**Kick-off: tracked robot chassis platform**

Our dealers build inspection, farm and site robots, and they have no sturdy base to build on. We will offer them a bare, radio-controlled tracked carrier for their own cameras, instruments and tools. We plan 100 a year. This is a middle-priced professional machine: cost matters, but a long working life comes first, and any tooling must pay back at that volume.

What it has to do:

- Carry 100 kg on a flat area of at least 600 x 280 mm, no higher than 360 mm above the ground.
- Pass a door 800 mm wide, and be no longer than 1.1 m. Four people must be able to lift it empty, so 110 kg is the limit.
- Reach at least 5.5 km/h on the level, and turn on the spot.
- With full load, climb a 25 degree slope and stand on it with the power off. Climb a 120 mm step.
- Keep at least 65 mm of ground clearance between the tracks when loaded.
- Take 20 mm stones under a track without a hard knock to the equipment on top.
- Run on 48 V, which suits the dealers' chargers, with 2 kW of drive power in all. Most work is level running, with climbs of a minute or two.
- Work outdoors in rain, mud and grit. The body is to meet IP54.
- Obey an ordinary 2.4 GHz handset. A stop button on the machine must cut the drive and hold the machine still, whatever its software is doing.

Dealers have ordinary workshops. They must be able to change a track, a wheel or its mounting with hand tools, without opening the sealed body.

Processes and suppliers are open.

---

## What the slope, the step and the jolts ask for

I take 200 kg in all. On 25 degrees the weight pulls back 200 x 9.81 x sin 25° = 829 N, and 5 per cent rolling resistance adds 89 N. A sprocket that moves nine 60 mm links a turn works at 540 / 2π = 86 mm radius, so each side needs 918 / 2 x 0.086 = 39.5 N m.

For the step I allow 100 N m peak a side: 200 / 0.086 = 2,330 N, more than the machine's loaded weight. For jolts I take 2 g, or 1,960 N a side.

## Layout within an 800 mm door

A sealed hull 370 mm wide stands between two bought rubber tracks, 150 mm wide on 550 mm centres. That leaves 15 mm between hull and track. The deck lies on the hull, with its top 10 mm higher than the tracks.

| Choice | Taken | Rejected | Why it loses |
|---|---|---|---|
| Drive | Right-angle gearbox, motor lengthwise | Motor and gearbox in line across the hull | Two units need 2 x (175 + 90) = 530 mm. The hull has 365 inside, and 457 even at the door limit |
| Sprocket support | Own bearings in a housing on the wall | Directly on the gearbox | 3 kN of track pull, 98 mm from the gearbox face, puts about 295 N m of tilt on its bearings |
| Wheels | Sprung trailing arms | Fixed to the side frame | No travel: a 20 mm stone lifts that end of the machine |
| Hull | Welded steel | Welded aluminium of equal stiffness | Half the sheet weight, but softened welds where the suspension loads enter; the mass limit allows steel |

## Track drive

A 1,000 W motor at 3,000 rpm gives 3.2 N m. Through 15:1 at about 90 per cent that is 43 N m, against 39.5 needed. The sprocket turns at 200 rpm: 200 x 0.54 m x 60 = 6.48 km/h. The gearbox is rated for 130 N m.

The track is set to about 900 N. At peak torque the sprocket sees 2 x 900 + 100 / 0.086 = 2,960 N, so I use 3 kN. The bearing centres are 49 mm apart and the track's middle is 42.5 mm beyond the outer one, which carries 3,000 x 91.5 / 49 = 5.6 kN. A 6205 takes that statically. The 25 mm shaft bends there at 3,000 x 42.5 / 1,534 = 83 MPa. The notch at its collar about doubles that, to 166, under the 200 or so that turned C45 bears in fatigue; but the corner is drawn sharp and must get a radius.

The sprocket is two aluminium halves, back to back. Nine pins on each push the two rows of track lugs. The pin screws' heads pass 3.7 mm behind the outer rear road wheel.

## Suspension that also keeps the track taut

Each side has four stations with two wheels each. Pairs of 6 mm arm plates turn on 24 mm sleeves in bronze bushes. One bought damper model, 125 mm long with 20 mm stroke, serves all eight stations with springs of 100, 60 and 165 N/mm. The end stations are stiff because they hold the track.

The rear damper has 9 mm left to its stop when laden. With the wheel 148 mm and the damper 62 mm from the pivot, that gives about 22 mm at the wheel, the least of any station. On the stop, the arm clears the sprocket by 4.8 mm.

Each road wheel's two bearings sit close, 12 mm between centres, so that nuts and axle ends stay within the track's width. With them 4 mm further out, the inner nuts would hang beside the track at 64 mm, under the 65 needed. A track that drifts aside by its 2 mm of play bares only the nuts' round collars, 65.5 mm up. If one wheel takes a side's whole jolt, its outer bearing carries 1,960 x 9.5 / 12 = 1.55 kN. Turning on the spot pushes 0.7 x 490 = 343 N sideways at a rim: 343 x 50 / 12 = 1.43 kN, or 1.62 with the wheel's share of the weight. A 6001 takes about 2.3 kN statically.

The idler slides 30 mm on a screw. Its axle is 215 mm up, so the track meets a step as a rising ramp.

## Carrying the side frames on a thin wall

Four pins a side clamp the frame to welded standoffs. The 1,960 N jolt acts 90 mm from the wall: 176 N m, or 44 N m for each standoff if shared evenly. The 30 mm root sees 17 MPa, or 66 if one takes it all, but 2.5 mm sheet alone would flex, so a folded post behind each standoff spreads the moment over the wall's height, from the floor to 6.5 mm below the deck frame.

At 40 N m an M12 pin pulls about 40 / (0.2 x 0.012) = 16.7 kN. On the sleeve's 210 mm² shoulder that is 80 MPa, so those faces stay free of powder.

## Fastening the load

A loose load could slide off on a slope, and a dealer's drill could reach the battery's leads. So six blind M6 nuts are pressed into the deck from below, 280 mm apart each way. Equipment with other hole patterns needs a plate between.

At peak torque a 100 kg load pushes along the deck with 2,330 / 2 = 1,165 N, more than the brakes can cause on the slope. On four nuts that is 291 N each, or 37 MPa where the nut's collar bears on the sheet. Centred on the deck and 200 mm above it, the load tips with 1,165 x 0.2 = 233 N m. On 25 degrees its weight holds it down with 889 x 0.28 = 249 N m. That is only 7 per cent more, at a height I assumed, so the nuts' pull under taller loads has to be worked out.

Screws may reach 9 mm below the deck's top. The handbook must give that limit and forbid drilling.

## Making 100 a year

Sixteen road wheels a machine is only 1,600 a year, so I avoid casting tools and use sheet and bar.

| Pieces | Material | Process and what it asks |
|---|---|---|
| Hull strip, walls, bulkheads, deck frame | S235, 2.5 mm | Laser, fold, weld, powder; tabs on the bulkheads square the hull |
| Drive plates, standoffs | S235 | Laser or turning; bored and faced after welding, in one set-up |
| Deck, nose cover | Aluminium 5052, 3 and 2 mm | Laser, fold |
| Tail covers, switch plate | S235, 2 mm | Laser |
| Side plates, arms | Aluminium 6061, 6 mm | Laser; pivot holes reamed |
| Wheels, rollers | Aluminium 6061 | Turned and milled; spoke corners suit a 4 mm cutter |
| Sprocket halves | Aluminium 6061 | Turned and milled, hard-anodised against grit |
| Bearing housings | Aluminium 6061 | Turned; seats plugged for anodising |
| Shafts, axles, pivots, hubs | C45 | Turned |
| Collars, spacers, strut pins | 11SMnPb30 | Turned, zinc-plated |
| Bushes, strut sleeves | Phosphor bronze, acetal | Turned |
| Gaskets | Foam | Laser-cut |

Tracks, dampers, motors, gearboxes, bearings, battery and electronic modules are bought.

## Power, stopping and leads

Rated current is about 50 A and peak 120 A. The 25 Ah pack feeds a 125 A fuse, a 150 A contactor and a driver with two 60 A channels. A resistor on the floor takes braking energy that a full pack can't.

The stop button's closed contact feeds the coils of the contactor and both spring-applied brakes. Pressing it drops all three without any software. Each brake holds 4 x 15 = 60 N m at the sprocket; the slope needs 829 / 2 x 0.086 = 36.

The harness runs along the left wall through two grommets. The aerial socket is outside, since a steel hull blocks radio.

## Keeping water out

Covers press 2.4 mm foam to 1.6 mm; a washer round each screw that passes the foam sets the gap. Cover nuts are blind, and so are the deck's. Each shaft has a lip seal, and each housing an O-ring.

## Assembly and dealer service

1. Weld, machine and coat the hull.
2. Build each side frame on the bench with its inner wheels, then pin it on from outside.
3. Fit the output unit, gearbox and motor.
4. Draw the idler back, slide sprocket and track on together, then fit the outer wheels.
5. Fit the electrics, test, and close the covers.

An outer wheel comes off by one nut. For an inner wheel or an arm, the outer wheels, the sprocket with its track and then the whole frame come off.

## Check against the brief

| Target | Result | Verdict |
|---|---|---|
| 100 kg | Spread load on the deck: 981 x (308 / 4 - 280 / 8) / (600 x 3² / 6) = 46 MPa, 92 at 2 g; it yields at about 190 | Deck strength met; whole machine to be tested; no point loads in mid-deck until worked out |
| 600 x 280 mm flat | 679 x 319 between screw heads | Met |
| 360 mm high | 325 over the screw heads | Met |
| 800 mm door | 708 over the axle ends | Met |
| 1.1 m long | About 970, idler fully forward | Met |
| 110 kg | I aim for 90; the parts add up to about 99 | Inside the limit, over my aim; to be weighed |
| 5.5 km/h | 6.48 | Met |
| Turn on the spot | At friction 0.7, with all weight on the end wheels: 0.7 x 1,962 x 0.263 / 0.55 x 0.086 = 57 N m a side, over the rated 43 but under the peak of 100 | To be tested |
| 25 degrees, climb and hold | 39.5 of 43 N m, with 100 at peak; 36 of 60 until the brakes are weakened | Climbing not shown: 9 per cent spare rests on estimates, so the motor maker must say how long overload may last; grip and the weaker brakes' hold to be tested |
| 120 mm step | Peak pull exceeds the weight | To be tested |
| 65 mm clearance | Standing laden, 75 under the hull, with the road wheels' nuts within the tracks' width; less when the arms reach their stops | Met standing on new treads; allowance for wear to be worked out |
| 20 mm stones | About 22 mm of wheel travel standing level; less at the rear on a loaded climb | Travel met on the level; on slopes the rear's has to be worked out, and below 20 mm its spring must be stiffer; ride and slopes to be tested |
| 48 V, 2 kW | Two 1,000 W motors; 600 W of losses warm them and the gearboxes, 15 kg, by about 10 K in two minutes | Met for minutes at a time |
| IP54 | Seals as above | To be tested |
| Handset and stop | Receiver fitted; stop acts on the coils | Circuit cuts the drive; safe stopping on slopes stays open until the brakes are changed; radio range to be tested |
| Dealer repairs | Track, wheels and suspension from outside | Met; drive bearings need the hull open |
| Long working life | Mostly static sums above | Not shown: fatigue of welds, arms and axles, and life of bearings and track, to be worked out |
| Middle price | – | Not costed |

Trade-offs I accept, except where something must change:

- The hull has no vent. Level running leaves an estimated 110 W inside, so the driver cuts power when the motors grow hot. Gas from a failing lithium pack could burst the sealed hull, so it must get a relief vent that keeps water out, sized from the pack maker's gas figures.
- The end springs are stiff, so the ride is firmest there.
- I estimate that braking at 0.7 g with full load lifts the rear wheels and leans the hull about 5 degrees. Facing downhill it could tip over, so the brakes must be weakened, but stay well above the 36 N m that only just holds it on the slope; their torque and the greatest load height have to be worked out together, and stops get longer.
- The idler is rigid. I estimate that a 3 g jolt with full load slackens the track by 7 mm for a moment; whether its 18 mm lugs keep it on must be tested.
- Play and bending may use 4 of the 4.8 mm at the rear arm, and 2.9 of the 3.7 mm at the pin screws. Both gaps must be measured under load.
- The idlers' and rollers' axle ends stand 4 mm outside the tracks and can scrape a wall.

## Tipping and trapped gas

The model that follows doesn't yet have the changes to brakes and hull vent. Both hold up its release, because people could be hurt.

design.py (build123d, millimetres) builds the pieces and their assembly, and ends with product, the parts list, where each made piece names the folder of its shop programs. Its other words: bodies: what moves as one, the first standing still; joins: how the copies of a body hold; joints: a tree, each at 0 in the pose drawn; flexible: thin and springy; stops: copies that meet at the end of a range; loops: pins that close a linkage; couples: gears, screws, belts and cables; rolls: how it runs on the floor; springs: their two ends; cables: drawn only; order: each copy with the way it comes from, and how far; show: about six seconds of the product at work; along: threaded on before the wire is fixed; prop: only held or worked on; carries: the load of its use; yearly: how many are made in a year; spec: the ratings, loads, sizes and flows of such a product; drives: what moves each axis; tools: tool points with their payload. Part 1 of 3:

FILE: design.py
"""Tracked robot chassis for a 100 kg load. x is forward, y to the left, z up; a spot is (x, z)."""

import functools
import math
from collections import defaultdict

from build123d import *

EDGE = 0.5  # lead-in chamfer
BASE = (Align.CENTER, Align.CENTER, Align.MIN)
HANG = (Align.CENTER, Align.CENTER, Align.MAX)
RIGHT, LEFT = -1, 1
SIDES = {RIGHT: "right", LEFT: "left"}
CLEAR = {3: 3.4, 4: 4.5, 5: 5.5, 6: 6.6, 8: 9, 10: 10.5}
CLINCH = {3: (4.2, 6.3, 1.5), 4: (5.4, 7.9, 2), 6: (8.7, 11, 4)}  # self-clinching nuts: hole, body, height
BLIND = {3: (3.85, 8.6, 4.4), 4: (5.2, 10.2, 6.2), 6: (7.8, 13.3, 6.9)}  # closed ones: barrel, height, end of the thread
STUD, BEARING_PRESS, BEARING_FLOAT = 5, 0.01, 0.1
PITCH = {3: 0.5, 4: 0.7, 5: 0.8, 6: 1, 8: 1.25, 10: 1.5, 12: 1.75}


def polar(spot, length, angle):
    return (spot[0] + length * math.cos(math.radians(angle)), spot[1] + length * math.sin(math.radians(angle)))


def heading(a, b):
    return math.degrees(math.atan2(b[1] - a[1], b[0] - a[0]))


# Track
TRACK_W, TRACK_PITCH, LINKS, GAUGE = 150, 60, 35, 550  # drawn run in, 0.7% over its pitch; a new one is taut with the idler 9 mm further back
BAND_T, TREAD_H, LUG_H = 10, 13, 18
TRACK_FLOOR = BAND_T + TREAD_H
LUG_ROW, LUG_BASE, LUG_TOP = 24, (40, 30), (20, 24)  # two rows of drive lugs
BAR_BASE, BAR_TOP, BLOCK_BASE, BLOCK_TOP = (15, 149.6), (7, 120), (31, 39), (24, 32)
STUD_AT, STUD_TURN, TREAD_ROOT, STUD_BASE = 46, 47, 4, [(-19, -5.5), (-8, -9.5), (19, -5.5), (19, 5.5), (-8, 9.5), (-19, 5.5)]
STUD_HOLLOW = [(-12, -1), (-7, -2.8), (12, -0.8), (12, 0.8), (-7, 2.8), (-12, 1)]
GROOVES, GROOVE_W, GROOVE_DEEP = (-66, -52, -37, 0, 37, 52, 66), 1.2, 0.8
ZIGZAG = [(-26, 22), (-16, 22), (-9, 14), (9, 14), (16, 22), (26, 22)]  # two more grooves step round the centre blocks

# Wheels
ROAD_D, IDLER_D, ROLLER_D, WHEEL_W = 100, 128, 75, 27
WHEEL_IN = 41  # from the middle of the track to a wheel's back
ROAD_HUB_D, IDLER_HUB_D, SPOKES, SPOKE_DEEP = 35, 32, 5, 14
WINDOW_R = 2.1  # the corners between the spokes take a 4 mm cutter
ROAD_RIM, IDLER_RIM, IDLER_SETBACK = 3.5, 4, 4
ROAD_SPOKE = dict(hub=ROAD_HUB_D, root=3, fork=(28, 3.2), outer=22, apex=30.5, inner=17.5)
IDLER_SPOKE = dict(hub=IDLER_HUB_D, root=2.4, fork=(42, 5.5), outer=19, apex=45, inner=14.5)
ROLLER_RIM, ROLLER_WEB, ROLLER_HUB_D, ROLLER_HUB_L = 3.5, (10, 14), 30, 25
ROAD_BEARING, WHEEL_BEARING = (12, 28, 8), (12, 24, 6)  # two 6001 in each road wheel, two 6901 in each roller and idler
WHEEL_PRESS = 0.018  # the middle of N7: their outer rings turn under the load, in aluminium
STACK, ROAD_STACK, SPACER_D, SPACER_BORE, ARM_COLLAR_D, FRAME_COLLAR_D = 24, 20, 15.5, 12.1, 20, 22  # over both bearings and their spacer; the road wheels' is short, to keep their nuts within the track's width
AXLE_D, AXLE_SEAT, AXLE_THREAD, AXLE_RELIEF, AXLE_END = 18, 11.97, 10, (7.8, 2.5), 79  # its zinc brings the seat to 12 g6
AXLE_SOCKET = (5, 5, 7)  # across flats, depth, depth of its pilot hole
AXLE_WASHER_D, SHIELD_D, AXLE_WASHER_T = 18, ROAD_BEARING[1] - 0.5, 2.5
IDLER_AXLE_D, AXLE_HOLE, SLOT_PLAY = 22, 12.2, 0.2

# Places of the running gear
ROAD_Z = TRACK_FLOOR + ROAD_D / 2
PIVOT_Z, STATION = 175, 180
PIVOTS = [(-137 + STATION * k, PIVOT_Z) for k in range(3)] + [(347, PIVOT_Z)]
ARM_L, FRONT_ARM_L = 180, 147
ARM_LENGTHS = [ARM_L] * 3 + [FRONT_ARM_L]
ARM_ANGLES = [180 + math.degrees(math.asin((PIVOT_Z - ROAD_Z) / length)) for length in ARM_LENGTHS]
ROADS = [polar(*arm) for arm in zip(PIVOTS, ARM_LENGTHS, ARM_ANGLES)]
ROLLER_ON_ARM = (52, 29)
FRONT_ROLLER = polar(polar(PIVOTS[3], ROLLER_ON_ARM[0], ARM_ANGLES[3]), ROLLER_ON_ARM[1], ARM_ANGLES[3] + 90)
ROLLERS = [(-313 + 217 * k, 251) for k in range(3)]
IDLER, SPROCKET, TIE = (388, 215), (-385, 137), (-274, 198)
MOUNTS = [TIE, *PIVOTS[:3]]

# Side plates and arms
PLATE_T, FRAME_IN, ARM_IN = 6, 31, 23  # the inner faces, from the middle of the track
FRAME_OUT, ARM_OUT = FRAME_IN + PLATE_T, ARM_IN + PLATE_T
FRAME_TOP, EAR_R, LOBE_Z = 256, 14, 153
FRAME_WINDOWS = [[(-237, 202), (-202, 233), (-135, 233), (-160, 202)], [(-80, 197), (-27, 199), (-44, 224)], [(-4, 215), (52, 215), (70, 234), (15, 234)],
                 [(143, 212), (205, 214), (216, 233), (167, 233)], [(274, 217), (328, 204), (341, 204), (341, 236), (276, 236)]]
ARM_HUB_R, ARM_END_R, ARM_EYE, ARM_HOLE_D, ARM_HOLE_STEP = 20, 12, 62, 8, 15.5
ARM_WINDOW = [(25, -7), (38, -6), (38, 6), (25, 7)]
ARM_SLOT_FROM, ARM_SLOT_SHORT, ARM_SLOT_W = 87, 46, (11, 5)
PIVOT_HEAD, PIVOT_SOCKET, PIVOT_BORE, PIVOT_PLAY, PIVOT_THREAD, FRONT_PIVOT_SCREW = (21, 4.5), (8, 6), 13, 0.12, 12, 8
COPPER = (28, PIVOT_BORE, 1.5)
PIVOT_D, PIVOT_HOLE, PIVOT_HOLE_PLAY = 24, 16, 0.05  # the sleeve's journal, and its spigots in the plates
BUSH_D, BUSH_PRESS, BUSH_FLANGE = 28, 0.06, (34, 1.5)  # 1 mm of end float is left for the sheets' tolerance and their coat
STANDOFF_D, STANDOFF_SPIGOT, WELD_PLAY = 30, 14, 0.2
STANDOFF_BORED, STANDOFF_TAPPED, STANDOFF_DRILLED = 12, 31, 36  # from its face

# Coil-over shock absorbers: they lie behind the side plates
STRUT_OPEN, STROKE, STRUT_LEANS = 125, 20, (126, 130.5, 130.5, 130)
# One model serves all stations, with the spring that each needs: length between the eyes when laden, N/mm, wire.
# The end stations also hold the track taut. The rear one sits deeper in its stroke, so that its stop keeps the arm off the sprocket
SHOCKS = {"Rear strut": (114, 100, 6), "Strut": (118, 60, 5.5), "Front strut": (118, 165, 6.5)}
STRUTS = ["Rear strut", "Strut", "Strut", "Front strut"]
STRUT_L = [SHOCKS[kind][0] for kind in STRUTS]
DROOP, BUMP = [STRUT_OPEN - length for length in STRUT_L], [STROKE - STRUT_OPEN + length for length in STRUT_L]
LOWER_EYES = [polar(pivot, ARM_EYE, angle) for pivot, angle in zip(PIVOTS, ARM_ANGLES)]
UPPER_EYES = [polar(*strut) for strut in zip(LOWER_EYES, STRUT_L, STRUT_LEANS)]
EYE_D, EYE_W, EYE_BORE, SPRING_D, SEAT_T, UPPER_SEAT, LOWER_SEAT, ROD_COLLAR = 26, 18, 16, 34, 5, 33, 22, (19, 28)
DAMPER_D, CHAMBER_D, CHAMBER_FROM, ROD_D, ROD_GUIDE, PISTON_T = 20, 16, 20, 8, 12, 6
PIN_PLAY, PIN_COLLAR_D, PIN_SCREW, PIN_TAP, EYE_END_PLAY, PEG_D, PEG_L = 0.08, 20, 10, 14, 0.3, AXLE_SEAT, 5.5

# Tensioner: it is set to about 900 N in the track of the empty robot
SLACKEN, TIGHTEN, TENSION_SCREW, TENSION_SCREW_L, LONG_NUT, JAM_NUT = 26, 4, 8, 90, (13, 24), (13, 4)
BRIDGE_X, BRIDGE_T, BRIDGE_Z, BRIDGE_TAB, TAB_PLAY, BRIDGE_HOLE = 333, 8, (196, 245), (200, 241), 0.5, 8.4

# Sprocket
SPROCKET_D, DISC_T, PINS, PIN_CIRCLE, PIN_D, SPROCKET_TURN = 164, 6, 9, 142, 16, 156
PIN_END, PIN_EDGE, ROOT_R, SPROCKET_SCREW = 34, 1, 2, 6  # from the middle of the track; the screws' heads pass behind the rear road wheel
SPROCKET_TAP, PAD_T = 18, 14  # in the inner half
FLANGE_D, FLANGE_T, BOSS_D, BOSS_PLAY, BOSS_L, HUB_CIRCLE, HUB_SCREW = 72, 12, 40, 0.1, 27, 56, 8
CAP_D, CAP_T, CAP_SCREW, CAP_TAP = 34, 6, 8, 20

# Hull
HULL_W, SHEET_T, COVER_T, DECK_T, HULL_TOP, CLEARANCE = 370, 2.5, 2, 3, 317, 75
HULL_IN, FLOOR_Z = HULL_W / 2 - SHEET_T, CLEARANCE + SHEET_T
HULL_LINE = [(-316, HULL_TOP), (-462, 210), (-462, CLEARANCE), (298, CLEARANCE), (426, 269), (360, HULL_TOP)]
TAIL_SLOPE, TAIL, FLOOR, CHIN, BROW = range(5)
GASKET_T, GASKET_GAP, GASKET_HOLE, COVER_SCREW = 2.4, 1.6, 11.6, 6  # 3/32 in closed-cell foam; a washer, gripped by each hole, takes the screw's force
WINDOW_W, TAIL_W = 316, 360
TAIL_COLUMNS, NOSE_COLUMNS = (-168, -56, 56, 168), (-172, 172)
HATCH = {TAIL_SLOPE: (30, 143), TAIL: (26, 108), CHIN: (28, 196)}  # along each face
COVERED = {TAIL_SLOPE: (6, 171), TAIL: (5, 130), CHIN: (5, 212), BROW: (6, 80)}
COVER_HOLES = {TAIL_SLOPE: [(s, y) for s in (16, 157) for y in TAIL_COLUMNS] + [(87, y) for y in TAIL_COLUMNS[::3]],
               TAIL: [(s, y) for s in (15, 120) for y in TAIL_COLUMNS] + [(67, y) for y in TAIL_COLUMNS[::3]],
               CHIN: [(s, y) for s in (16, 108, 200) for y in NOSE_COLUMNS] + [(16, y) for y in TAIL_COLUMNS[1:3]],  # the two in the middle of the lower edge
               BROW: [(s, y) for s in (15, 70) for y in NOSE_COLUMNS]}
DECK_X, DECK_W, SKIRT_H = (-318, 361), 378, 22
DECK_TOP = HULL_TOP + GASKET_GAP + DECK_T
DECK_HOLES = [(16 + 314 * k, y) for k in (-1, 0, 1) for y in (-165, 165)]
PAYLOAD_HOLES = [(16 + 280 * k, y) for k in (-1, 0, 1) for y in (-140, 140)]  # blind nuts to fasten the load by
DECK_LINE = [(DECK_W / 2, -SKIRT_H), (DECK_W / 2, 0), (-DECK_W / 2, 0), (-DECK_W / 2, -SKIRT_H)]
OPENINGS, OPENING_W = [(-290, -126), (-102, 166), (190, 334)], 308
SEAL_W, SEAL_EAR_D, RIBS, RIB = 10, 22, (-284, 328), (296, 20)  # the deck's gasket is narrow, and a rib keeps each end of the deck down on it
REAR_BULKHEAD_X, FRONT_BULKHEAD_X, RING_Z = -115, 187.5, (92, 300)
TAB_L, WALL_TABS, FLOOR_TABS = 20, (120, 260), (-120, 120)  # the bulkheads' tabs square the hull; they are welded shut and ground flush
POST_W, POST_DEEP, POST_T, POST_TOP, DOUBLER_T, DOUBLER_TOP = 38, 24, 3, 308, 6, 200
POST_LINE = [(-POST_W / 2, POST_DEEP), (-POST_W / 2, 0), (POST_W / 2, 0), (POST_W / 2, POST_DEEP)]
POST_MIDDLE = (FLOOR_Z + POST_TOP) / 2
LEDGE_X, LEDGE_IN, LEDGE_T, SHELF_Z = (-295, -117), 132, 6, 225

# Tail panel: along the slope from its top, and to the right
PANEL, PANEL_SIZE, PANEL_CUT, PANEL_SCREW = (88, 80), (94, 160), (72, 134), 4
PANEL_HOLES = [(PANEL[0] + s, PANEL[1] + y) for s in (-42, 42) for y in (-73, 0, 73)]
SEALING_T, SEALING_GAP = 1, 0.85
STOP_AT, STOP_D, POWER_AT, POWER_D = (109, 118), 22, (107, 53), 19
METER_AT, METER_BODY, SOCKET_AT, SOCKET_D, SOCKET_SQUARE = (75, 52), (24, 48), (74, 113), 20, 24
AERIAL_AT, AERIAL_D, AERIAL_HOLE = (82, -122), 6.35, 6.6

# Track drive
MOTOR_Y, MOTOR_SQUARE, MOTOR_L, MOTOR_PILOT, MOTOR_CIRCLE, MOTOR_SHAFT, MOTOR_FLANGE_T = 115, 80, 175, 70, 90, 19, 10
MOTOR_PLUGS, MOTOR_PLUG_TOP = {"power": 117, "hall": 97, "brake": 77}, 54
RATIO, GEARBOX, GEARBOX_W, GEARBOX_NOSE, GEARBOX_CIRCLE, GEARBOX_SCREW = 15, 110, 90, 83, 88, 8
GEARBOX_FACE, PINION_BEARING = HULL_IN - DOUBLER_T - MOTOR_Y, (55, 56, 70)  # diameter, from, to
SHAFT_BEARING, SEAL = (25, 52, 15), (32, 52, 7)  # 6205 and a DIN 3760 lip seal
SHAFT_D, KEY = SHAFT_BEARING[0], (8, 7, 4)  # DIN 6885: width, height, depth in the shaft
PILOT_D, PILOT_PLAY, PILOT_L, HOUSING_FLANGE, HOUSING_D, HOUSING_L, HOUSING_BORE, BEARING_AT = 62, 0.05, 13, (104, 10), 66, 64, 46, (-9, 40)
FLANGE_RING, FLANGE_GROOVE, GROOVE_FLOOR, BONDED_SEAL = (68, 2), (33.7, 36.4), 1.55, (14, 8, 1)
HUB_AT = (GAUGE - HULL_W) / 2 + DISC_T  # this and the shaft's sizes: from the hull's outside
SHAFT_FROM, SHAFT_TO, COLLAR_FROM, COLLAR_TO = -85, HUB_AT + FLANGE_T - CAP_T - 1, BEARING_AT[1] + SHAFT_BEARING[2], HUB_AT - BOSS_L
GEAR_KEY, HUB_KEY = (-52, 50), (85, 25)  # middle and length
SHAFT_SPACER_BORE = SHAFT_D + 0.2
CIRCLIP = (23.9, 1.2, 31)  # DIN 471: groove, thickness, outside

# Battery and electrics
BATTERY, BATTERY_X, MAT_T, MAT_SQUEEZE = (96, 300, 185), 241, 3, 0.4
BATTERY_Z = FLOOR_Z + SHEET_T + MAT_T
STRAP, STRAP_T, STRAP_Y = (80, 25, 30), 2, 85
CLAMP_Z, CLAMP_W, CLAMP_HOLES = BATTERY_Z + BATTERY[2] + MAT_T - MAT_SQUEEZE, 110, [(-35, 295), (35, 295)]
TRAY_L, TRAY_HALF, TRAY_H = 92, BATTERY[1] / 2 + SHEET_T + 0.5, 30
TRAY_LINE = [(-TRAY_HALF, TRAY_H), (-TRAY_HALF, 0), (TRAY_HALF, 0), (TRAY_HALF, TRAY_H)]
CLAMP_LIP = BATTERY_X + BATTERY[0] / 2 + 0.3
CLAMP_LINE = [(FRONT_BULKHEAD_X + SHEET_T, 306), (FRONT_BULKHEAD_X + SHEET_T, CLAMP_Z), (CLAMP_LIP, CLAMP_Z), (CLAMP_LIP, CLAMP_Z - 25)]
GROMMET_AT, GROMMET_HOLE, CLAMP_SETTING = (134, 292), 32, 4
FUSE_AT, FUSE_HOLES, CONTACTOR_AT, CONTACTOR_HOLES = (140, 215), [(-20, 0), (20, 0)], (140, 122), [(-28, 0), (28, 0)]
SHELF_X, SHELF_W, SHELF_T, SHELF_SCREW, MODULE_SCREW = (-353, -120), 300, 3, 5, 4
SHELF_TOP, SHELF_HOLES = SHELF_Z + SHELF_T, [(x, y) for x in (-275, -145) for y in (-141, 141)]
DRIVER_AT, DRIVER, DRIVER_HOLES = (-222, 0), (140, 140, 32), [(x, y) for x in (-64, 64) for y in (-64, 64)]
CONVERTER_AT, CONVERTER_HOLES, RECEIVER_AT = (-307, 103), [(-38, 0), (38, 0)], (-326, -20)
PRECHARGE_AT, PRECHARGE, PRECHARGE_HOLES = (-322, 22), (28, 16, 14), [(-20, 0), (20, 0)]
RESISTOR_AT, RESISTOR, RESISTOR_HOLES = (-208, 0), (128, 72, 42), [(-75, 0), (75, 0)]
BOARD_AT, BOARD, BOARD_POST, BOARD_HOLES = (-308, -103), (84, 54, 1.6), 10, [(x, y) for x in (-38, 38) for y in (-23, 23)]
BOARD_PLUGS = {"receiver": (-23, 21), "driver": (-3, 21), "supply": (22, 21), "stop": (-24, -21), "contactor": (-9, -21), "left brake": (6, -21), "right brake": (21, -21)}

# The load on the deck: three 25 kg test weights
WEIGHT_BASE, WEIGHT_TOP, WEIGHT_H, WEIGHT_NOTCH, WEIGHT_BAR = (160, 232), (146, 214), 174, (114, 84), 26
WEIGHT_PLUG_Z, WEIGHT_PLUG_D = 62, (24, 16)
WEIGHTS = [(108, 3, 0), (-56, 40, 180), (-220, 40, 0)]  # x, y, turn


# ---------------------------------------------------------------- sketches

def half_section(*points):
    """A half section (radius, z), to revolve about z."""
    with BuildSketch(Plane.XZ) as section:
        Polygon(*points, align=None)
    return section.sketch


def rounded(points, radius):
    with BuildSketch() as shape:
        Polygon(*points, align=None)
        fillet(shape.vertices(), radius)
    return shape.sketch


def belt_round(circles, grow=0):
    """The straights and arcs of a belt round circles (spot, radius), anticlockwise: (spot, radius, angle on, angle off)."""
    normals = []
    for (a, ra), (b, rb) in zip(circles, circles[1:] + circles[:1]):
        normals.append(heading(a, b) - math.degrees(math.acos((ra - rb) / math.dist(a, b))))
    return [(spot, r + grow, on, on + (off - on) % 360) for (spot, r), on, off in zip(circles, normals[-1:] + normals, normals)]


def wrapped(circles, grow=0):
    """The area that a belt round the circles takes in."""
    arcs = belt_round(circles, grow)
    with BuildSketch() as shape:
        with BuildLine():
            for (spot, r, on, off), (after, r_after, on_after, _) in zip(arcs, arcs[1:] + arcs[:1]):
                CenterArc(spot, r, on, off - on)
                Line(polar(spot, r, off), polar(after, r_after, on_after))
        make_face()
    return shape.sketch


def turns(line):
    """The angle at each corner of a line; positive to the left."""
    return [(heading(b, c) - heading(a, b) + 180) % 360 - 180 for a, b, c in zip(line, line[1:], line[2:])]


def beside(line, gap):
    """The line moved to its right by gap."""
    ways = [heading(a, b) for a, b in zip(line, line[1:])]
    corners = [polar(p, gap / math.cos(math.radians(t / 2)), w + t / 2 - 90) for p, w, t in zip(line[1:], ways, turns(line))]
    return [polar(line[0], gap, ways[0] - 90), *corners, polar(line[-1], gap, ways[-1] - 90)]


def folded(line, t):
    """The section of a sheet that lies to the left of line (x, z), bent at an inner radius of one thickness."""
    other = beside(line, -t)
    with BuildSketch(Plane.XZ) as section:
        Polygon(*line, *other[::-1], align=None)
        for near, far, turn in zip(line[1:], other[1:], turns(line)):
            for corner, outer in ((near, turn > 0), (far, turn < 0)):
                fillet(section.vertices().sort_by_distance((*corner, 0))[0], 2 * t if outer else t)
    return section.sketch


def leg(line, k, gap=0):
    """The plane of one face of a folded sheet: x along it from its corner, y to the right, z outward."""
    a = math.radians(heading(line[k], line[k + 1]))
    return Plane((line[k][0], 0, line[k][1]), (math.cos(a), 0, math.sin(a)), (math.sin(a), 0, -math.cos(a))).offset(gap)


def span(ends, width, radius):
    """A rounded rectangle between two values of x."""
    with BuildSketch() as shape:
        with Locations((sum(ends) / 2, 0)):
            RectangleRounded(ends[1] - ends[0], width, radius)
    return shape.sketch


def circles(spots, d):
    with BuildSketch() as shape:
        with Locations(*spots):
            Circle(d / 2)
    return shape.sketch


def around(spot, offsets):
    return [(spot[0] + a, spot[1] + b) for a, b in offsets]


def four(circle):
    return [polar((0, 0), circle / 2, 45 + 90 * k) for k in range(4)]


def rims(part, d, *heights):
    """The round edges of that diameter at those heights."""
    return [e for e in part.edges().filter_by(GeomType.CIRCLE) if abs(2 * e.radius - d) < 0.001 and any(abs(e.arc_center.Z - z) < 0.001 for z in heights)]


def ring(d, bore, length, edge=0.3):
    with BuildPart() as part:
        Cylinder(d / 2, length, align=BASE)
        Hole(bore / 2)
        if edge:
            chamfer(part.edges().filter_by(GeomType.CIRCLE), edge)
    return part.part


CHIN_WAY, BROW_WAY = (heading(*HULL_LINE[face:face + 2]) for face in (CHIN, BROW))
NOSE_CORNER = polar(HULL_LINE[BROW], -GASKET_GAP / math.sin(math.radians(BROW_WAY - CHIN_WAY)), BROW_WAY)  # the cover lies on the brow, and on a gasket before the chin
NOSE_LINE = beside([polar(polar(HULL_LINE[CHIN], COVERED[CHIN][0], CHIN_WAY), GASKET_GAP, CHIN_WAY - 90), NOSE_CORNER, polar(HULL_LINE[BROW], COVERED[BROW][1], BROW_WAY)], COVER_T)
SKIN = GASKET_GAP + COVER_T
RIM_X = [beside(HULL_LINE, -SHEET_T)[end][0] for end in (0, -1)]
RESISTOR_STUDS = around(RESISTOR_AT, RESISTOR_HOLES)
BULKHEAD_MIDDLES = [x + SHEET_T / 2 for x in (REAR_BULKHEAD_X, FRONT_BULKHEAD_X)]
TRACK_WHEELS = [(SPROCKET, SPROCKET_D / 2), (ROADS[0], ROAD_D / 2), (ROADS[3], ROAD_D / 2), (FRONT_ROLLER, ROLLER_D / 2),
                (IDLER, IDLER_D / 2), (ROLLERS[2], ROLLER_D / 2), (ROLLERS[0], ROLLER_D / 2)]


# ---------------------------------------------------------------- hull

def tab_slots(places):
    """For both bulkheads, at those places across x."""
    with BuildSketch() as shape:
        with Locations(*[(x, place) for x in BULKHEAD_MIDDLES for place in places]):
            Rectangle(SHEET_T + WELD_PLAY, TAB_L + WELD_PLAY)
    return shape.sketch


def make_hull_bottom():
    """One folded strip from the tail slope to the brow. It has a hatch behind each of the three covers."""
    with BuildPart() as part:
        extrude(folded(HULL_LINE, SHEET_T), HULL_IN, both=True)
        for face, spots in COVER_HOLES.items():
            with BuildSketch(leg(HULL_LINE, face)):
                add(circles(spots, CLINCH[COVER_SCREW][0]))
                if face in HATCH:
                    add(span(HATCH[face], WINDOW_W, 8))
            extrude(amount=-SHEET_T, mode=Mode.SUBTRACT)
        with BuildSketch(Plane.XY.offset(CLEARANCE)):
            add(tab_slots(FLOOR_TABS))
            add(circles(RESISTOR_STUDS, STUD))
        extrude(amount=SHEET_T, mode=Mode.SUBTRACT)
    return part.part


def drive_holes(bore):
    with BuildSketch() as shape:
        add(circles([SPROCKET], bore))
        add(circles(around(SPROCKET, four(GEARBOX_CIRCLE)), CLEAR[GEARBOX_SCREW]))
    return shape.sketch


def make_hull_side():
    with BuildPart() as part:
        with BuildSketch() as side:
            Polygon(*HULL_LINE, align=None)
            fillet(side.vertices().filter_by(lambda v: v.Y < HULL_TOP - 1), 2 * SHEET_T)
            add(circles(MOUNTS, STANDOFF_SPIGOT + WELD_PLAY), mode=Mode.SUBTRACT)
            add(drive_holes(PILOT_D + 1.5), mode=Mode.SUBTRACT)
            add(tab_slots(WALL_TABS), mode=Mode.SUBTRACT)
        extrude(amount=SHEET_T / 2, both=True)
    return part.part


def make_wall_post():
    with BuildPart() as part:
        extrude(folded(POST_LINE, POST_T), (POST_TOP - FLOOR_Z) / 2, both=True)
        with Locations(*[(0, z - POST_MIDDLE, POST_T) for z in (PIVOT_Z, TIE[1])]):
            Hole((STANDOFF_SPIGOT + WELD_PLAY) / 2, POST_T)
    return part.part


def make_drive_plate(bore=PILOT_D):
    """Doubles the wall under the gearbox, against the pull of the track. Bored after welding, it alone centres the drive."""
    back, front = HULL_LINE[TAIL][0] + SHEET_T + 1, TIE[0] - POST_W / 2 - 1
    with BuildPart() as part:
        with BuildSketch():
            add(rounded([(back, FLOOR_Z + 1), (front, FLOOR_Z + 1), (front, DOUBLER_TOP), (back, DOUBLER_TOP)], 4))
            add(drive_holes(bore), mode=Mode.SUBTRACT)
        extrude(amount=DOUBLER_T / 2, both=True)
    return part.part


def make_deck_frame():
    """Its ends meet the strip's inner corners; the two V-grooves are welded full and ground flush."""
    with BuildPart() as part:
        with BuildSketch():
            with Locations((sum(RIM_X) / 2, 0)):
                Rectangle(RIM_X[1] - RIM_X[0], 2 * HULL_IN)
            for ends in OPENINGS:
                add(span(ends, OPENING_W, 3), mode=Mode.SUBTRACT)
            add(circles(DECK_HOLES, CLINCH[COVER_SCREW][0]), mode=Mode.SUBTRACT)
        extrude(amount=SHEET_T)
    return part.part


def make_deck_gasket():
    """A narrow ring round the three openings, with an ear at each screw and a strip on each cross bar."""
    back, front = OPENINGS[0][0], OPENINGS[-1][1]
    with BuildPart() as part:
        with BuildSketch():
            add(span((back - SEAL_W, front + SEAL_W), OPENING_W + 2 * SEAL_W, 1))
            add(circles(DECK_HOLES, SEAL_EAR_D))
            add(span((back, front), OPENING_W, 3), mode=Mode.SUBTRACT)
            with Locations(*[((behind[1] + ahead[0]) / 2, 0) for behind, ahead in zip(OPENINGS, OPENINGS[1:])]):
                Rectangle(SEAL_W, OPENING_W + SEAL_W)
            add(circles(DECK_HOLES, GASKET_HOLE), mode=Mode.SUBTRACT)
        extrude(amount=GASKET_T)
    return part.part


def bulkhead_outline():
    """Across the hull (y, z), with its tabs and the harness's hole."""
    with BuildSketch() as shape:
        with Locations((0, FLOOR_Z)):
            Rectangle(2 * HULL_IN, HULL_TOP - SHEET_T - FLOOR_Z, align=(Align.CENTER, Align.MIN))
        with Locations(*[(0, z) for z in WALL_TABS]):
            Rectangle(HULL_W, TAB_L)
        with Locations(*[(y, FLOOR_Z) for y in FLOOR_TABS]):
            Rectangle(TAB_L, 2 * SHEET_T)
        add(circles([GROMMET_AT], GROMMET_HOLE), mode=Mode.SUBTRACT)
    return shape.sketch


def make_rear_bulkhead():
    """A ring that the drives and the shelf pass through."""
    with BuildPart() as part:
        with BuildSketch():
            add(bulkhead_outline())
            half, (low, high), (y, z) = WINDOW_W / 2 + 1, RING_Z, (GROMMET_AT[0] - 26, GROMMET_AT[1] - 24)
            add(rounded([(-half, low), (half, low), (half, z), (y, z), (y, high), (-half, high)], 6), mode=Mode.SUBTRACT)
        extrude(amount=SHEET_T)
    return part.part


BULKHEAD_STUDS = around(FUSE_AT, FUSE_HOLES) + around(CONTACTOR_AT, CONTACTOR_HOLES)


def make_front_bulkhead():
    """Backs the battery, and carries the fuse and the contactor."""
    with BuildPart() as part:
        with BuildSketch():
            add(bulkhead_outline())
            with Locations((0, 180)):
                RectangleRounded(100, 140, 15, mode=Mode.SUBTRACT)
            with Locations(*CLAMP_HOLES):
                SlotCenterToCenter(CLAMP_SETTING, CLEAR[COVER_SCREW], rotation=90, mode=Mode.SUBTRACT)
            add(circles(BULKHEAD_STUDS, STUD), mode=Mode.SUBTRACT)
        extrude(amount=SHEET_T)
    return part.part


LEDGE_HOLES = [(x, y) for x, y in SHELF_HOLES if y > 0]


def make_shelf_ledge():
    """Lies before the two rear posts, with a tongue between them to the wall."""
    edge, gap = HULL_IN - POST_DEEP - 0.5, POST_W / 2 + 1
    (back, front), (near, far) = LEDGE_X, (TIE[0] + gap, PIVOTS[0][0] - gap)
    with BuildPart() as part:
        with BuildSketch():
            add(rounded([(back, LEDGE_IN), (front, LEDGE_IN), (front, edge), (far, edge), (far, HULL_IN), (near, HULL_IN), (near, edge), (back, edge)], 1))
            add(circles(LEDGE_HOLES, SHELF_SCREW), mode=Mode.SUBTRACT)
        extrude(amount=LEDGE_T / 2, both=True)
    return part.part


def make_deck():
    """Folded across its own x, so it lies turned a quarter on the hull."""
    with BuildPart() as part:
        extrude(folded(DECK_LINE, DECK_T), (DECK_X[1] - DECK_X[0]) / 2, both=True)
        for holes, d in ((DECK_HOLES, CLEAR[COVER_SCREW]), (PAYLOAD_HOLES, CLINCH[COVER_SCREW][0])):
            with Locations(*[(y, sum(DECK_X) / 2 - x) for x, y in holes]):
                Hole(d / 2, DECK_T)
    return part.part


def make_deck_rib():
    """Stands on edge under the deck."""
    with BuildPart() as part:
        with BuildSketch() as rib:
            Rectangle(*RIB, align=(Align.CENTER, Align.MAX))
            chamfer(rib.vertices().group_by(Axis.Y)[0], RIB[1] / 2)
        extrude(amount=DECK_T / 2, both=True)
    return part.part


def make_nose_cover():
    """Shuts the hatch of the bay before the battery; its fold keeps it stiff along the gasket's upper edge."""
    with BuildPart() as part:
        extrude(folded(NOSE_LINE, COVER_T), HULL_W / 2, both=True)
        for face in (CHIN, BROW):
            extrude(leg(HULL_LINE, face) * circles(COVER_HOLES[face], CLEAR[COVER_SCREW]), SKIN, mode=Mode.SUBTRACT)
    return part.part


def cover_outline(face, hole=CLEAR[COVER_SCREW], width=TAIL_W):
    with BuildSketch() as shape:
        add(span(COVERED[face], width, 4))
        add(circles(COVER_HOLES[face], hole), mode=Mode.SUBTRACT)
    return shape.sketch


def make_tail_cover():
    with BuildPart() as part:
        extrude(cover_outline(TAIL), COVER_T)
    return part.part


def make_slope_cover():
    with BuildPart() as part:
        with BuildSketch():
            add(cover_outline(TAIL_SLOPE))
            with Locations(PANEL):
                RectangleRounded(*PANEL_CUT, 5, mode=Mode.SUBTRACT)
            add(circles(PANEL_HOLES, CLINCH[PANEL_SCREW][0]), mode=Mode.SUBTRACT)
            add(circles([AERIAL_AT], AERIAL_HOLE), mode=Mode.SUBTRACT)  # SMA bulkhead socket
        extrude(amount=COVER_T)
    return part.part


SOCKET_HOLES = [(a * SOCKET_SQUARE / 2, b * SOCKET_SQUARE / 2) for a in (-1, 1) for b in (-1, 1)]


def make_switch_plate():
    with BuildPart() as part:
        with BuildSketch():
            with Locations(PANEL):
                RectangleRounded(*PANEL_SIZE, 5)
            add(circles(PANEL_HOLES, CLEAR[PANEL_SCREW]), mode=Mode.SUBTRACT)
            for spot, d in ((STOP_AT, STOP_D), (POWER_AT, POWER_D), (SOCKET_AT, SOCKET_D)):  # IEC 60947-5-1: 22.3 for the stop button
                add(circles([spot], d + 0.3), mode=Mode.SUBTRACT)
            add(circles(around(SOCKET_AT, SOCKET_HOLES), CLINCH[3][0]), mode=Mode.SUBTRACT)
            with Locations(METER_AT):
                Rectangle(METER_BODY[0] + 0.3, METER_BODY[1] + 0.3, mode=Mode.SUBTRACT)
        extrude(amount=COVER_T)
    return part.part


def gasket(face, width=TAIL_W):
    with BuildPart() as part:
        with BuildSketch():
            add(cover_outline(face, GASKET_HOLE, width))
            add(span(HATCH[face], WINDOW_W, 8), mode=Mode.SUBTRACT)
        extrude(amount=GASKET_T)
    return part.part


def make_slope_gasket():
    return gasket(TAIL_SLOPE)


def make_tail_gasket():
    return gasket(TAIL)


def make_nose_gasket():
    return gasket(CHIN, 2 * HULL_IN)


def make_battery_tray():
    with BuildPart() as part:
        extrude(folded(TRAY_LINE, SHEET_T), TRAY_L / 2, both=True)
    return part.part


def make_battery_clamp():
    with BuildPart() as part:
        extrude(folded(CLAMP_LINE, SHEET_T), CLAMP_W / 2, both=True)
        extrude(Plane.YZ.offset(CLAMP_LINE[0][0]) * circles(CLAMP_HOLES, CLINCH[COVER_SCREW][0]), SHEET_T, mode=Mode.SUBTRACT)
    return part.part


def make_battery_mat():
    """Two lie under the pack, two behind it and one under its clamp."""
    with BuildPart() as part:
        with BuildSketch():
            RectangleRounded(TRAY_L - 6, CLAMP_W, 5)
        extrude(amount=MAT_T)
    return part.part


MOTOR_X = SPROCKET[0] + GEARBOX_NOSE
MODULE_HOLES = around(DRIVER_AT, DRIVER_HOLES) + around(CONVERTER_AT, CONVERTER_HOLES) + around(PRECHARGE_AT, PRECHARGE_HOLES)
POST_HOLE = 4.2


def make_shelf():
    """Carries and cools the electronics; the motors' leads come up through its two slots."""
    with BuildPart() as part:
        with BuildSketch():
            add(span(SHELF_X, SHELF_W, 6))
            with Locations(*[(MOTOR_X + MOTOR_PLUGS["hall"], side * MOTOR_Y) for side in SIDES]):
                SlotOverall(66, 26, mode=Mode.SUBTRACT)
            add(circles(SHELF_HOLES, CLEAR[SHELF_SCREW]), mode=Mode.SUBTRACT)
            add(circles(MODULE_HOLES, CLINCH[MODULE_SCREW][0]), mode=Mode.SUBTRACT)
            add(circles(around(BOARD_AT, BOARD_HOLES), POST_HOLE), mode=Mode.SUBTRACT)
        extrude(amount=SHELF_T)
    return part.part


def make_control_board():
    with BuildPart() as part:
        with BuildSketch():
            Rectangle(*BOARD[:2])
            add(circles(BOARD_HOLES, 3.2), mode=Mode.SUBTRACT)
        extrude(amount=BOARD[2])
    return part.part


# ---------------------------------------------------------------- side frames

def frame_outline():
    """The skeletal plate: a lobe under each pivot, an ear round each roller's axle. Its nose clears the lugs with the idler drawn back."""
    belly = lambda x: 187 + 0.045 * x
    lobes = [p for x, _ in PIVOTS[:3] for p in ((x - 40, belly(x - 40)), (x - 6, LOBE_Z), (x + 24, LOBE_Z), (x + 51, min(belly(x + 51), 190)))]
    front = [(312, 183), (PIVOTS[3][0] - 8, LOBE_Z), (PIVOTS[3][0] + 22, LOBE_Z), (397, 190), (406, 206), (406, 224), (396, 242), (378, FRAME_TOP)]
    rear = [(ROLLERS[0][0], FRAME_TOP), (ROLLERS[0][0] - 8, 243), (-306, 211), (-290, 184), (-235, LOBE_Z), (-213, belly(-213))]
    with BuildSketch() as shape:
        add(rounded(rear + lobes + front, 4))
        add(circles(ROLLERS, 2 * EAR_R))
        for window in FRAME_WINDOWS:
            add(rounded(window, 1.5), mode=Mode.SUBTRACT)
    return shape.sketch


def side_plate(slide_d):
    """slide_d: the part of the idler's axle that runs in the slot."""
    with BuildPart() as part:
        with BuildSketch():
            add(frame_outline())
            add(circles(MOUNTS + PIVOTS[3:], PIVOT_HOLE), mode=Mode.SUBTRACT)
            add(circles(ROLLERS + UPPER_EYES[1:3], AXLE_HOLE), mode=Mode.SUBTRACT)
            add(circles(UPPER_EYES[::3], CLEAR[PIN_SCREW]), mode=Mode.SUBTRACT)
            with Locations((IDLER[0] + (TIGHTEN - SLACKEN) / 2, IDLER[1])):
                SlotCenterToCenter(TIGHTEN + SLACKEN - SLOT_PLAY, slide_d + SLOT_PLAY, mode=Mode.SUBTRACT)
            with Locations((BRIDGE_X + BRIDGE_T / 2, sum(BRIDGE_TAB) / 2)):
                Rectangle(BRIDGE_T + TAB_PLAY, BRIDGE_TAB[1] - BRIDGE_TAB[0] + TAB_PLAY, mode=Mode.SUBTRACT)
        extrude(amount=PLATE_T / 2, both=True)
    return part.part


def make_outer_plate():
    return side_plate(AXLE_SEAT)


def make_inner_plate():
    return side_plate(SPACER_D)


def arm(length, axles):
    """From the pivot along x; the strut's pin takes the middle one of three holes."""
    slot_to = length - ARM_SLOT_SHORT
    with BuildPart() as part:
        with BuildSketch():
            add(wrapped([((0, 0), ARM_HUB_R), *[(axle, ARM_END_R) for axle in axles]]))
            Circle(BUSH_D / 2, mode=Mode.SUBTRACT)
            add(circles(axles, AXLE_HOLE), mode=Mode.SUBTRACT)
            add(circles([(ARM_EYE, 0)], CLEAR[PIN_SCREW]), mode=Mode.SUBTRACT)
            add(circles([(ARM_EYE + way * ARM_HOLE_STEP, 0) for way in (-1, 1)], ARM_HOLE_D), mode=Mode.SUBTRACT)
            add(rounded(ARM_WINDOW, 1.5), mode=Mode.SUBTRACT)
            wide, narrow = (w / 2 for w in ARM_SLOT_W)
            add(rounded([(ARM_SLOT_FROM, -wide), (slot_to, -narrow), (slot_to, narrow), (ARM_SLOT_FROM, wide)], 1.5), mode=Mode.SUBTRACT)
        extrude(amount=PLATE_T / 2, both=True)
    return part.part


def make_swing_arm():
    return arm(ARM_L, [(ARM_L, 0)])


def make_front_arm():
    return arm(FRONT_ARM_L, [(FRONT_ARM_L, 0), ROLLER_ON_ARM])


def make_pivot_bush():
    """From the arm's inner face; its flange runs on the side plate."""
    with BuildPart() as part:
        Cylinder((BUSH_D + BUSH_PRESS) / 2, PLATE_T, align=BASE)
        with Locations((0, 0, PLATE_T)):
            Cylinder(BUSH_FLANGE[0] / 2, BUSH_FLANGE[1], align=BASE)
        Hole(PIVOT_D / 2)
        chamfer(rims(part, BUSH_D + BUSH_PRESS, 0) + rims(part, PIVOT_D, 0, PLATE_T + BUSH_FLANGE[1]), EDGE)
    return part.part


def make_pivot_sleeve():
    """The arm's journal. Its shoulders space the side plates and take the pin's pull; its spigots locate them."""
    with BuildPart() as part:
        Cylinder((PIVOT_D - PIVOT_PLAY) / 2, 2 * FRAME_IN)
        Cylinder((PIVOT_HOLE - PIVOT_HOLE_PLAY) / 2, 2 * (FRAME_IN + PEG_L))
        Hole(PIVOT_BORE / 2)
        chamfer(rims(part, PIVOT_D - PIVOT_PLAY, FRAME_IN, -FRAME_IN), EDGE)
        chamfer([edge for d in (PIVOT_HOLE - PIVOT_HOLE_PLAY, PIVOT_BORE) for edge in rims(part, d, FRAME_IN + PEG_L, -FRAME_IN - PEG_L)], 0.3)
    return part.part


STANDOFF_L = (GAUGE - HULL_W) / 2 - FRAME_OUT
PIVOT_GRIP = COPPER[2] + 2 * FRAME_OUT
SHANK_L, FRONT_SHANK_L, PIVOT_L = PIVOT_GRIP + STANDOFF_BORED - 5, PIVOT_GRIP - 1, PIVOT_GRIP + STANDOFF_TAPPED - 3
SOCKET_PILOT = 8.5


def hex_socket(flats, depth, pilot):
    """What a broached socket and its pilot hole take away, down from z = 0."""
    with BuildPart() as part:
        with BuildSketch():
            RegularPolygon(flats / 2, 6, major_radius=False)
        extrude(amount=-depth)
        Cylinder(flats / 2 - 0.025, pilot, align=HANG)
    return part.part


def headed_pin(length):
    """The low head and the fitted shank; the head's underside is at z = 0."""
    with BuildPart() as part:
        Cylinder(PIVOT_HEAD[0] / 2, PIVOT_HEAD[1], align=BASE)
        Cylinder((PIVOT_BORE - PIVOT_PLAY) / 2, length, align=HANG)
        chamfer(rims(part, PIVOT_HEAD[0], PIVOT_HEAD[1]) + rims(part, PIVOT_BORE - PIVOT_PLAY, -length), 0.4)
        with Locations((0, 0, PIVOT_HEAD[1])):
            add(hex_socket(*PIVOT_SOCKET, SOCKET_PILOT), mode=Mode.SUBTRACT)
    return part.part


def make_pivot_pin():
    """Screwed in from outside, it clamps both plates and their sleeve to a standoff, whose bore its shank enters."""
    with BuildPart() as part:
        add(headed_pin(SHANK_L))
        with Locations((0, 0, -SHANK_L)):
            Cylinder(PIVOT_THREAD / 2, PIVOT_L - SHANK_L, align=HANG)
        chamfer(rims(part, PIVOT_THREAD, -PIVOT_L), 1.2)
    return part.part


def tapped(d, depth, drilled):
    """The half section of a blind tapped hole that goes down from z = 0."""
    core = (d - PITCH[d]) / 2
    return half_section((0, 0), (d / 2, 0), (d / 2, -depth), (core, -depth), (core, -drilled), (0, -drilled - core / math.tan(math.radians(70))))


FRONT_PIN_TAP = (18, 22)


def make_front_pivot_pin():
    with BuildPart() as part:
        add(headed_pin(FRONT_SHANK_L))
        revolve(Pos(0, 0, -FRONT_SHANK_L) * Rot(180, 0, 0) * tapped(FRONT_PIVOT_SCREW, *FRONT_PIN_TAP), mode=Mode.SUBTRACT)
    return part.part


def make_standoff():
    """A blind boss, welded to the wall at z = 0 and by its spigot to the post. It is faced, drilled and tapped after welding."""
    with BuildPart() as part:
        Cylinder(STANDOFF_D / 2, STANDOFF_L, align=BASE)
        Cylinder(STANDOFF_SPIGOT / 2, SHEET_T + POST_T, align=HANG)
        revolve(Pos(0, 0, STANDOFF_L) * tapped(PIVOT_THREAD, STANDOFF_TAPPED, STANDOFF_DRILLED), mode=Mode.SUBTRACT)
        with Locations((0, 0, STANDOFF_L)):
            Hole(PIVOT_BORE / 2, STANDOFF_BORED)
        chamfer(rims(part, STANDOFF_SPIGOT, -SHEET_T - POST_T) + rims(part, PIVOT_BORE, STANDOFF_L), EDGE)
    return part.part


def make_tension_bridge():
    """Its tabs sit in notches of both front windows; the tension screw turns in its hole."""
    with BuildPart() as part:
        with BuildSketch():
            for width, (low, high) in ((2 * FRAME_IN, BRIDGE_Z), (2 * FRAME_OUT - 1, BRIDGE_TAB)):
                with Locations((0, (low + high) / 2 - IDLER[1])):
                    Rectangle(width, high - low)
            Circle(BRIDGE_HOLE / 2, mode=Mode.SUBTRACT)
        extrude(amount=BRIDGE_T)
    return part.part


# ---------------------------------------------------------------- struts

def strut_eye(neck_to):
    """A bushed eye about y, with a neck along z."""
    with BuildPart() as part:
        Cylinder(EYE_D / 2, EYE_W, rotation=(90, 0, 0))
        Cylinder(EYE_W / 2 - 1, neck_to, align=BASE)
        Cylinder(EYE_BORE / 2, EYE_D, rotation=(90, 0, 0), mode=Mode.SUBTRACT)
    return part.part


DAMPER_END = STRUT_OPEN - STROKE - ROD_COLLAR[1]  # from the upper eye; the rod's collar meets it at full bump

def make_strut_body():
    """The sealed damper with its preload nut. Oil, seals, wiper and the bump rubber inside are left off."""
    end, foot, nut = DAMPER_END, CHAMBER_FROM - 4, UPPER_SEAT - SEAT_T
    with BuildPart() as part:
        add(strut_eye(foot))
        revolve(half_section((0, foot), (DAMPER_D / 2, foot), (DAMPER_D / 2, nut), (SPRING_D / 2, nut), (SPRING_D / 2, UPPER_SEAT), (DAMPER_D / 2, UPPER_SEAT), (DAMPER_D / 2, end),
                             (ROD_D / 2 + 0.025, end), (ROD_D / 2 + 0.025, end - ROD_GUIDE), (CHAMBER_D / 2, end - ROD_GUIDE), (CHAMBER_D / 2, CHAMBER_FROM), (0, CHAMBER_FROM)))
    return part.part


def make_strut_rod():
    """From the lower eye: spring seat, collar, rod and piston."""
    seat, piston, (collar_d, collar_to) = LOWER_SEAT - SEAT_T, STRUT_OPEN - DAMPER_END + ROD_GUIDE, ROD_COLLAR
    with BuildPart() as part:
        add(strut_eye(seat))
        for d, start, end in ((SPRING_D, seat, LOWER_SEAT), (collar_d, LOWER_SEAT, collar_to), (ROD_D, collar_to, piston), (CHAMBER_D - 0.05, piston, piston + PISTON_T)):
            with Locations((0, 0, start)):
                Cylinder(d / 2, end - start, align=BASE)
    return part.part


def make_strut_spring(kind="Strut"):
    length, _, wire = SHOCKS[kind]
    return ring(SPRING_D, SPRING_D - 2 * wire, length - UPPER_SEAT - LOWER_SEAT, 0)


def eye_pin(half):
    """Between two plates; its collar sets the eye in the middle."""
    with BuildPart() as part:
        Cylinder((EYE_BORE - PIN_PLAY) / 2, 2 * half)
        with Locations((0, 0, -half)):
            Cylinder(PIN_COLLAR_D / 2, half - EYE_W / 2 - EYE_END_PLAY, align=BASE)
        chamfer(rims(part, EYE_BORE - PIN_PLAY, half) + rims(part, PIN_COLLAR_D, -half), EDGE)
    return part.part


def screwed_pin(half):
    with BuildPart() as part:
        add(eye_pin(half))
        Hole((PIN_SCREW - PITCH[PIN_SCREW]) / 2)
        with Locations((0, 0, half - PIN_TAP / 2), (0, 0, PIN_TAP / 2 - half)):
            Cylinder(PIN_SCREW / 2, PIN_TAP, mode=Mode.SUBTRACT)
    return part.part


def make_arm_pin():
    return screwed_pin(ARM_IN)


def make_frame_pin():
    return screwed_pin(FRAME_IN)


def make_frame_peg():
    """Behind a roller, where no screw head has room, spigots hold the pin."""
    with BuildPart() as part:
        add(eye_pin(FRAME_IN))
        Cylinder(PEG_D / 2, 2 * (FRAME_IN + PEG_L))
        chamfer(rims(part, PEG_D, FRAME_IN + PEG_L, -FRAME_IN - PEG_L), EDGE)
    return part.part


SLEEVE_FROM, SLEEVE_BORE = EYE_W / 2 + EYE_END_PLAY, EYE_BORE + 0.1


def make_arm_sleeve():
    return ring(PIN_COLLAR_D, SLEEVE_BORE, ARM_IN - SLEEVE_FROM - EYE_END_PLAY)


def make_frame_sleeve():
    return ring(PIN_COLLAR_D, SLEEVE_BORE, FRAME_IN - SLEEVE_FROM - EYE_END_PLAY)


# ---------------------------------------------------------------- wheels

def hub_bore(length, bearing):
    """Two bearing seats; the shoulder between them is shorter than the spacer, so the nut doesn't load the balls."""
    _, outside, width = bearing
    stack = ROAD_STACK if bearing == ROAD_BEARING else STACK
    seat, shoulder, front = (outside - WHEEL_PRESS) / 2, outside / 2 - 1.5, stack - width - BEARING_FLOAT
    return [(seat + EDGE, 0), (seat, EDGE), (seat, width), (shoulder, width), (shoulder, front), (seat, front), (seat, length - EDGE), (seat + EDGE, length)]


def spoke_windows(inside, hub, root, fork, outer, apex, inner):
    """The windows that leave five forked spokes within a rim of that inner radius."""
    step, far = 360 / SPOKES, inside + 15
    across = lambda p: polar((0, 0), math.hypot(*p), step - heading((0, 0), p))
    beyond = lambda a, b: polar(b, 8, heading(a, b))
    flank = [(hub / 2 - 4, root), fork, beyond(fork, polar((0, 0), inside, outer))]
    tip = beyond((apex, 0), polar((0, 0), inside, inner))
    with BuildSketch() as shape:
        with PolarLocations(0, SPOKES):
            Polygon(*flank, polar((0, 0), far, step / 2), *map(across, flank[::-1]), align=None)
            Polygon((apex, 0), (tip[0], -tip[1]), (far, 0), tip, align=None)
        Circle(inside, mode=Mode.INTERSECT)
        Circle(hub / 2, mode=Mode.SUBTRACT)
        fillet(shape.vertices(), WINDOW_R)
    return shape.sketch


def spoked_wheel(d, rim, setback, spoke, bearing):
    inside, web, hub = d / 2 - rim, WHEEL_W - SPOKE_DEEP, spoke["hub"] / 2 - EDGE
    with BuildPart() as part:
        revolve(half_section(*hub_bore(WHEEL_W, bearing), (d / 2 - EDGE, WHEEL_W), (d / 2, WHEEL_W - EDGE), (d / 2, setback + EDGE), (d / 2 - EDGE, setback),
                             (inside + EDGE, setback), (inside + EDGE, web), (hub, web), (hub, 0)))
        extrude(spoke_windows(inside, **spoke), WHEEL_W, mode=Mode.SUBTRACT)
    return part.part


def make_road_wheel():
    return spoked_wheel(ROAD_D, ROAD_RIM, 0, ROAD_SPOKE, ROAD_BEARING)


def make_idler():
    return spoked_wheel(IDLER_D, IDLER_RIM, IDLER_SETBACK, IDLER_SPOKE, WHEEL_BEARING)


def make_roller():
    r, inside, hub = ROLLER_D / 2, ROLLER_D / 2 - ROLLER_RIM, ROLLER_HUB_D / 2
    with BuildPart() as part:
        revolve(half_section(*hub_bore(ROLLER_HUB_L, WHEEL_BEARING), (hub, ROLLER_HUB_L), (hub, ROLLER_WEB[1]), (inside, ROLLER_WEB[1]), (inside, WHEEL_W), (r - EDGE, WHEEL_W),
                             (r, WHEEL_W - EDGE), (r, EDGE), (r - EDGE, 0), (inside, 0), (inside, ROLLER_WEB[0]), (hub, ROLLER_WEB[0]), (hub, 0)))
    return part.part


def axle(d, half, stack=STACK):
    """Its shoulders space the two plates. Each end takes a wheel and an M10 lock nut, and has a socket to hold it by."""
    seat, thread, relief = AXLE_SEAT / 2, AXLE_THREAD / 2, AXLE_RELIEF[0] / 2
    seat_end, tip = WHEEL_IN + stack + AXLE_WASHER_T - 1, AXLE_END - STACK + stack  # the seat also centres the washer
    end = [(d / 2, half - EDGE), (d / 2 - EDGE, half), (seat, half), (seat, seat_end - EDGE), (seat - EDGE, seat_end), (relief, seat_end), (relief, seat_end + AXLE_RELIEF[1]),
           (thread, seat_end + AXLE_RELIEF[1]), (thread, tip - 1), (thread - 1, tip), (0, tip)]
    with BuildPart() as part:
        revolve(half_section(*[(r, -z) for r, z in end[::-1]], *end))
        with Locations(Pos(0, 0, tip), Pos(0, 0, -tip) * Rot(180, 0, 0)):
            add(hex_socket(*AXLE_SOCKET), mode=Mode.SUBTRACT)
    return part.part


def make_arm_axle():
    return axle(AXLE_D, ARM_IN, ROAD_STACK)


def make_front_roller_axle():
    return axle(AXLE_D, ARM_IN)


def make_roller_axle():
    return axle(AXLE_D, FRAME_IN)


def make_idler_axle():
    """The inner wheel is clamped to a step that slides in the inner plate, so only the outer nut is eased to tension the track."""
    with BuildPart() as part:
        add(axle(IDLER_AXLE_D, FRAME_IN))
        with Locations((0, 0, EDGE - FRAME_IN)):
            Cylinder(IDLER_AXLE_D / 2, EDGE, align=HANG, mode=Mode.SUBTRACT)
            Cylinder(SPACER_D / 2, WHEEL_IN - FRAME_IN + EDGE, align=HANG)
        Cylinder(TENSION_SCREW / 2, IDLER_AXLE_D + 2, rotation=(0, 90, 0), mode=Mode.SUBTRACT)
    return part.part


def make_bearing_spacer():
    return ring(SPACER_D, SPACER_BORE, STACK - 2 * WHEEL_BEARING[2])


def make_road_spacer():
    return ring(SPACER_D, SPACER_BORE, ROAD_STACK - 2 * ROAD_BEARING[2])


def make_axle_washer():
    return ring(AXLE_WASHER_D, SPACER_BORE, AXLE_WASHER_T)


def collar(d, length):
    """Broad on the plate, with a nose that meets only the bearing's inner ring."""
    with BuildPart() as part:
        Cylinder(d / 2, length - 1, align=BASE)
        Cylinder(SPACER_D / 2, length, align=BASE)
        Hole(SPACER_BORE / 2)
        chamfer(rims(part, d, 0, length - 1) + rims(part, SPACER_BORE, 0, length), 0.3)
    return part.part


def make_arm_collar():
    return collar(ARM_COLLAR_D, WHEEL_IN - ARM_OUT)


def make_frame_collar():
    return collar(FRAME_COLLAR_D, WHEEL_IN - FRAME_OUT)


def make_hub_shield():
    """A road wheel's washer: it nearly fills the hub's mouth, and keeps grit from the bearing's seal."""
    return collar(SHIELD_D, AXLE_WASHER_T)


# ---------------------------------------------------------------- sprocket and output shaft

PIN_SPOTS = [polar((0, 0), PIN_CIRCLE / 2, 360 / PINS * k) for k in range(PINS)]


def sprocket_half(middle):
    """A disc with its nine pins, that thick under the hub's screws. The two halves lie back to back at z = 0, and their rims carry the track between its lugs."""
    with BuildPart() as part:
        Cylinder(SPROCKET_D / 2, DISC_T, align=BASE)
        Cylinder(FLANGE_D / 2, middle, align=BASE)
        extrude(circles(PIN_SPOTS, PIN_D), PIN_END)
        fillet(rims(part, PIN_D, DISC_T) + rims(part, FLANGE_D, DISC_T), ROOT_R)
        chamfer(rims(part, PIN_D, PIN_END), PIN_EDGE)
        Hole(BOSS_D / 2)
        chamfer(rims(part, SPROCKET_D, 0) + rims(part, BOSS_D, 0), EDGE)
    return part.part


def make_outer_sprocket():
    """A screw through each pin draws it onto the inner half, and keeps the pin's root under pressure."""
    with BuildPart() as part:
        add(sprocket_half(DISC_T))
        extrude(circles(PIN_SPOTS, CLEAR[SPROCKET_SCREW]), PIN_END, mode=Mode.SUBTRACT)
        extrude(circles(four(HUB_CIRCLE), CLEAR[HUB_SCREW]), DISC_T, mode=Mode.SUBTRACT)
    return part.part


def make_inner_sprocket():
    """Tapped for the pins' screws, and in a raised pad for the hub's."""
    with BuildPart() as part:
        add(sprocket_half(PAD_T))
        extrude(circles(PIN_SPOTS, SPROCKET_SCREW - PITCH[SPROCKET_SCREW]), PIN_END, mode=Mode.SUBTRACT)
        extrude(circles(PIN_SPOTS, SPROCKET_SCREW), SPROCKET_TAP, mode=Mode.SUBTRACT)
        extrude(circles(four(HUB_CIRCLE), HUB_SCREW), PAD_T, mode=Mode.SUBTRACT)
    return part.part


KEYWAY_TO = SHAFT_D / 2 + 3.3  # DIN 6885, in the hub
HUB_SEAT = 0.02


def make_sprocket_hub():
    """The flange lies on the outer half at z = 0, and the boss centres both halves."""
    with BuildPart() as part:
        Cylinder(FLANGE_D / 2, FLANGE_T, align=BASE)
        Cylinder((BOSS_D - BOSS_PLAY) / 2, BOSS_L, align=HANG)
        with Locations((0, 0, FLANGE_T)):
            CounterBoreHole(SHAFT_D / 2, CAP_D / 2 + 0.5, CAP_T)
        chamfer(rims(part, FLANGE_D, FLANGE_T) + rims(part, BOSS_D - BOSS_PLAY, -BOSS_L) + rims(part, SHAFT_D, -BOSS_L), EDGE)
        Box(KEYWAY_TO, KEY[0], 2 * BOSS_L, align=(Align.MIN, Align.CENTER, Align.CENTER), mode=Mode.SUBTRACT)
        extrude(circles(four(HUB_CIRCLE), CLEAR[HUB_SCREW]), FLANGE_T, mode=Mode.SUBTRACT)
    return part.part


CAP_SINK = 18
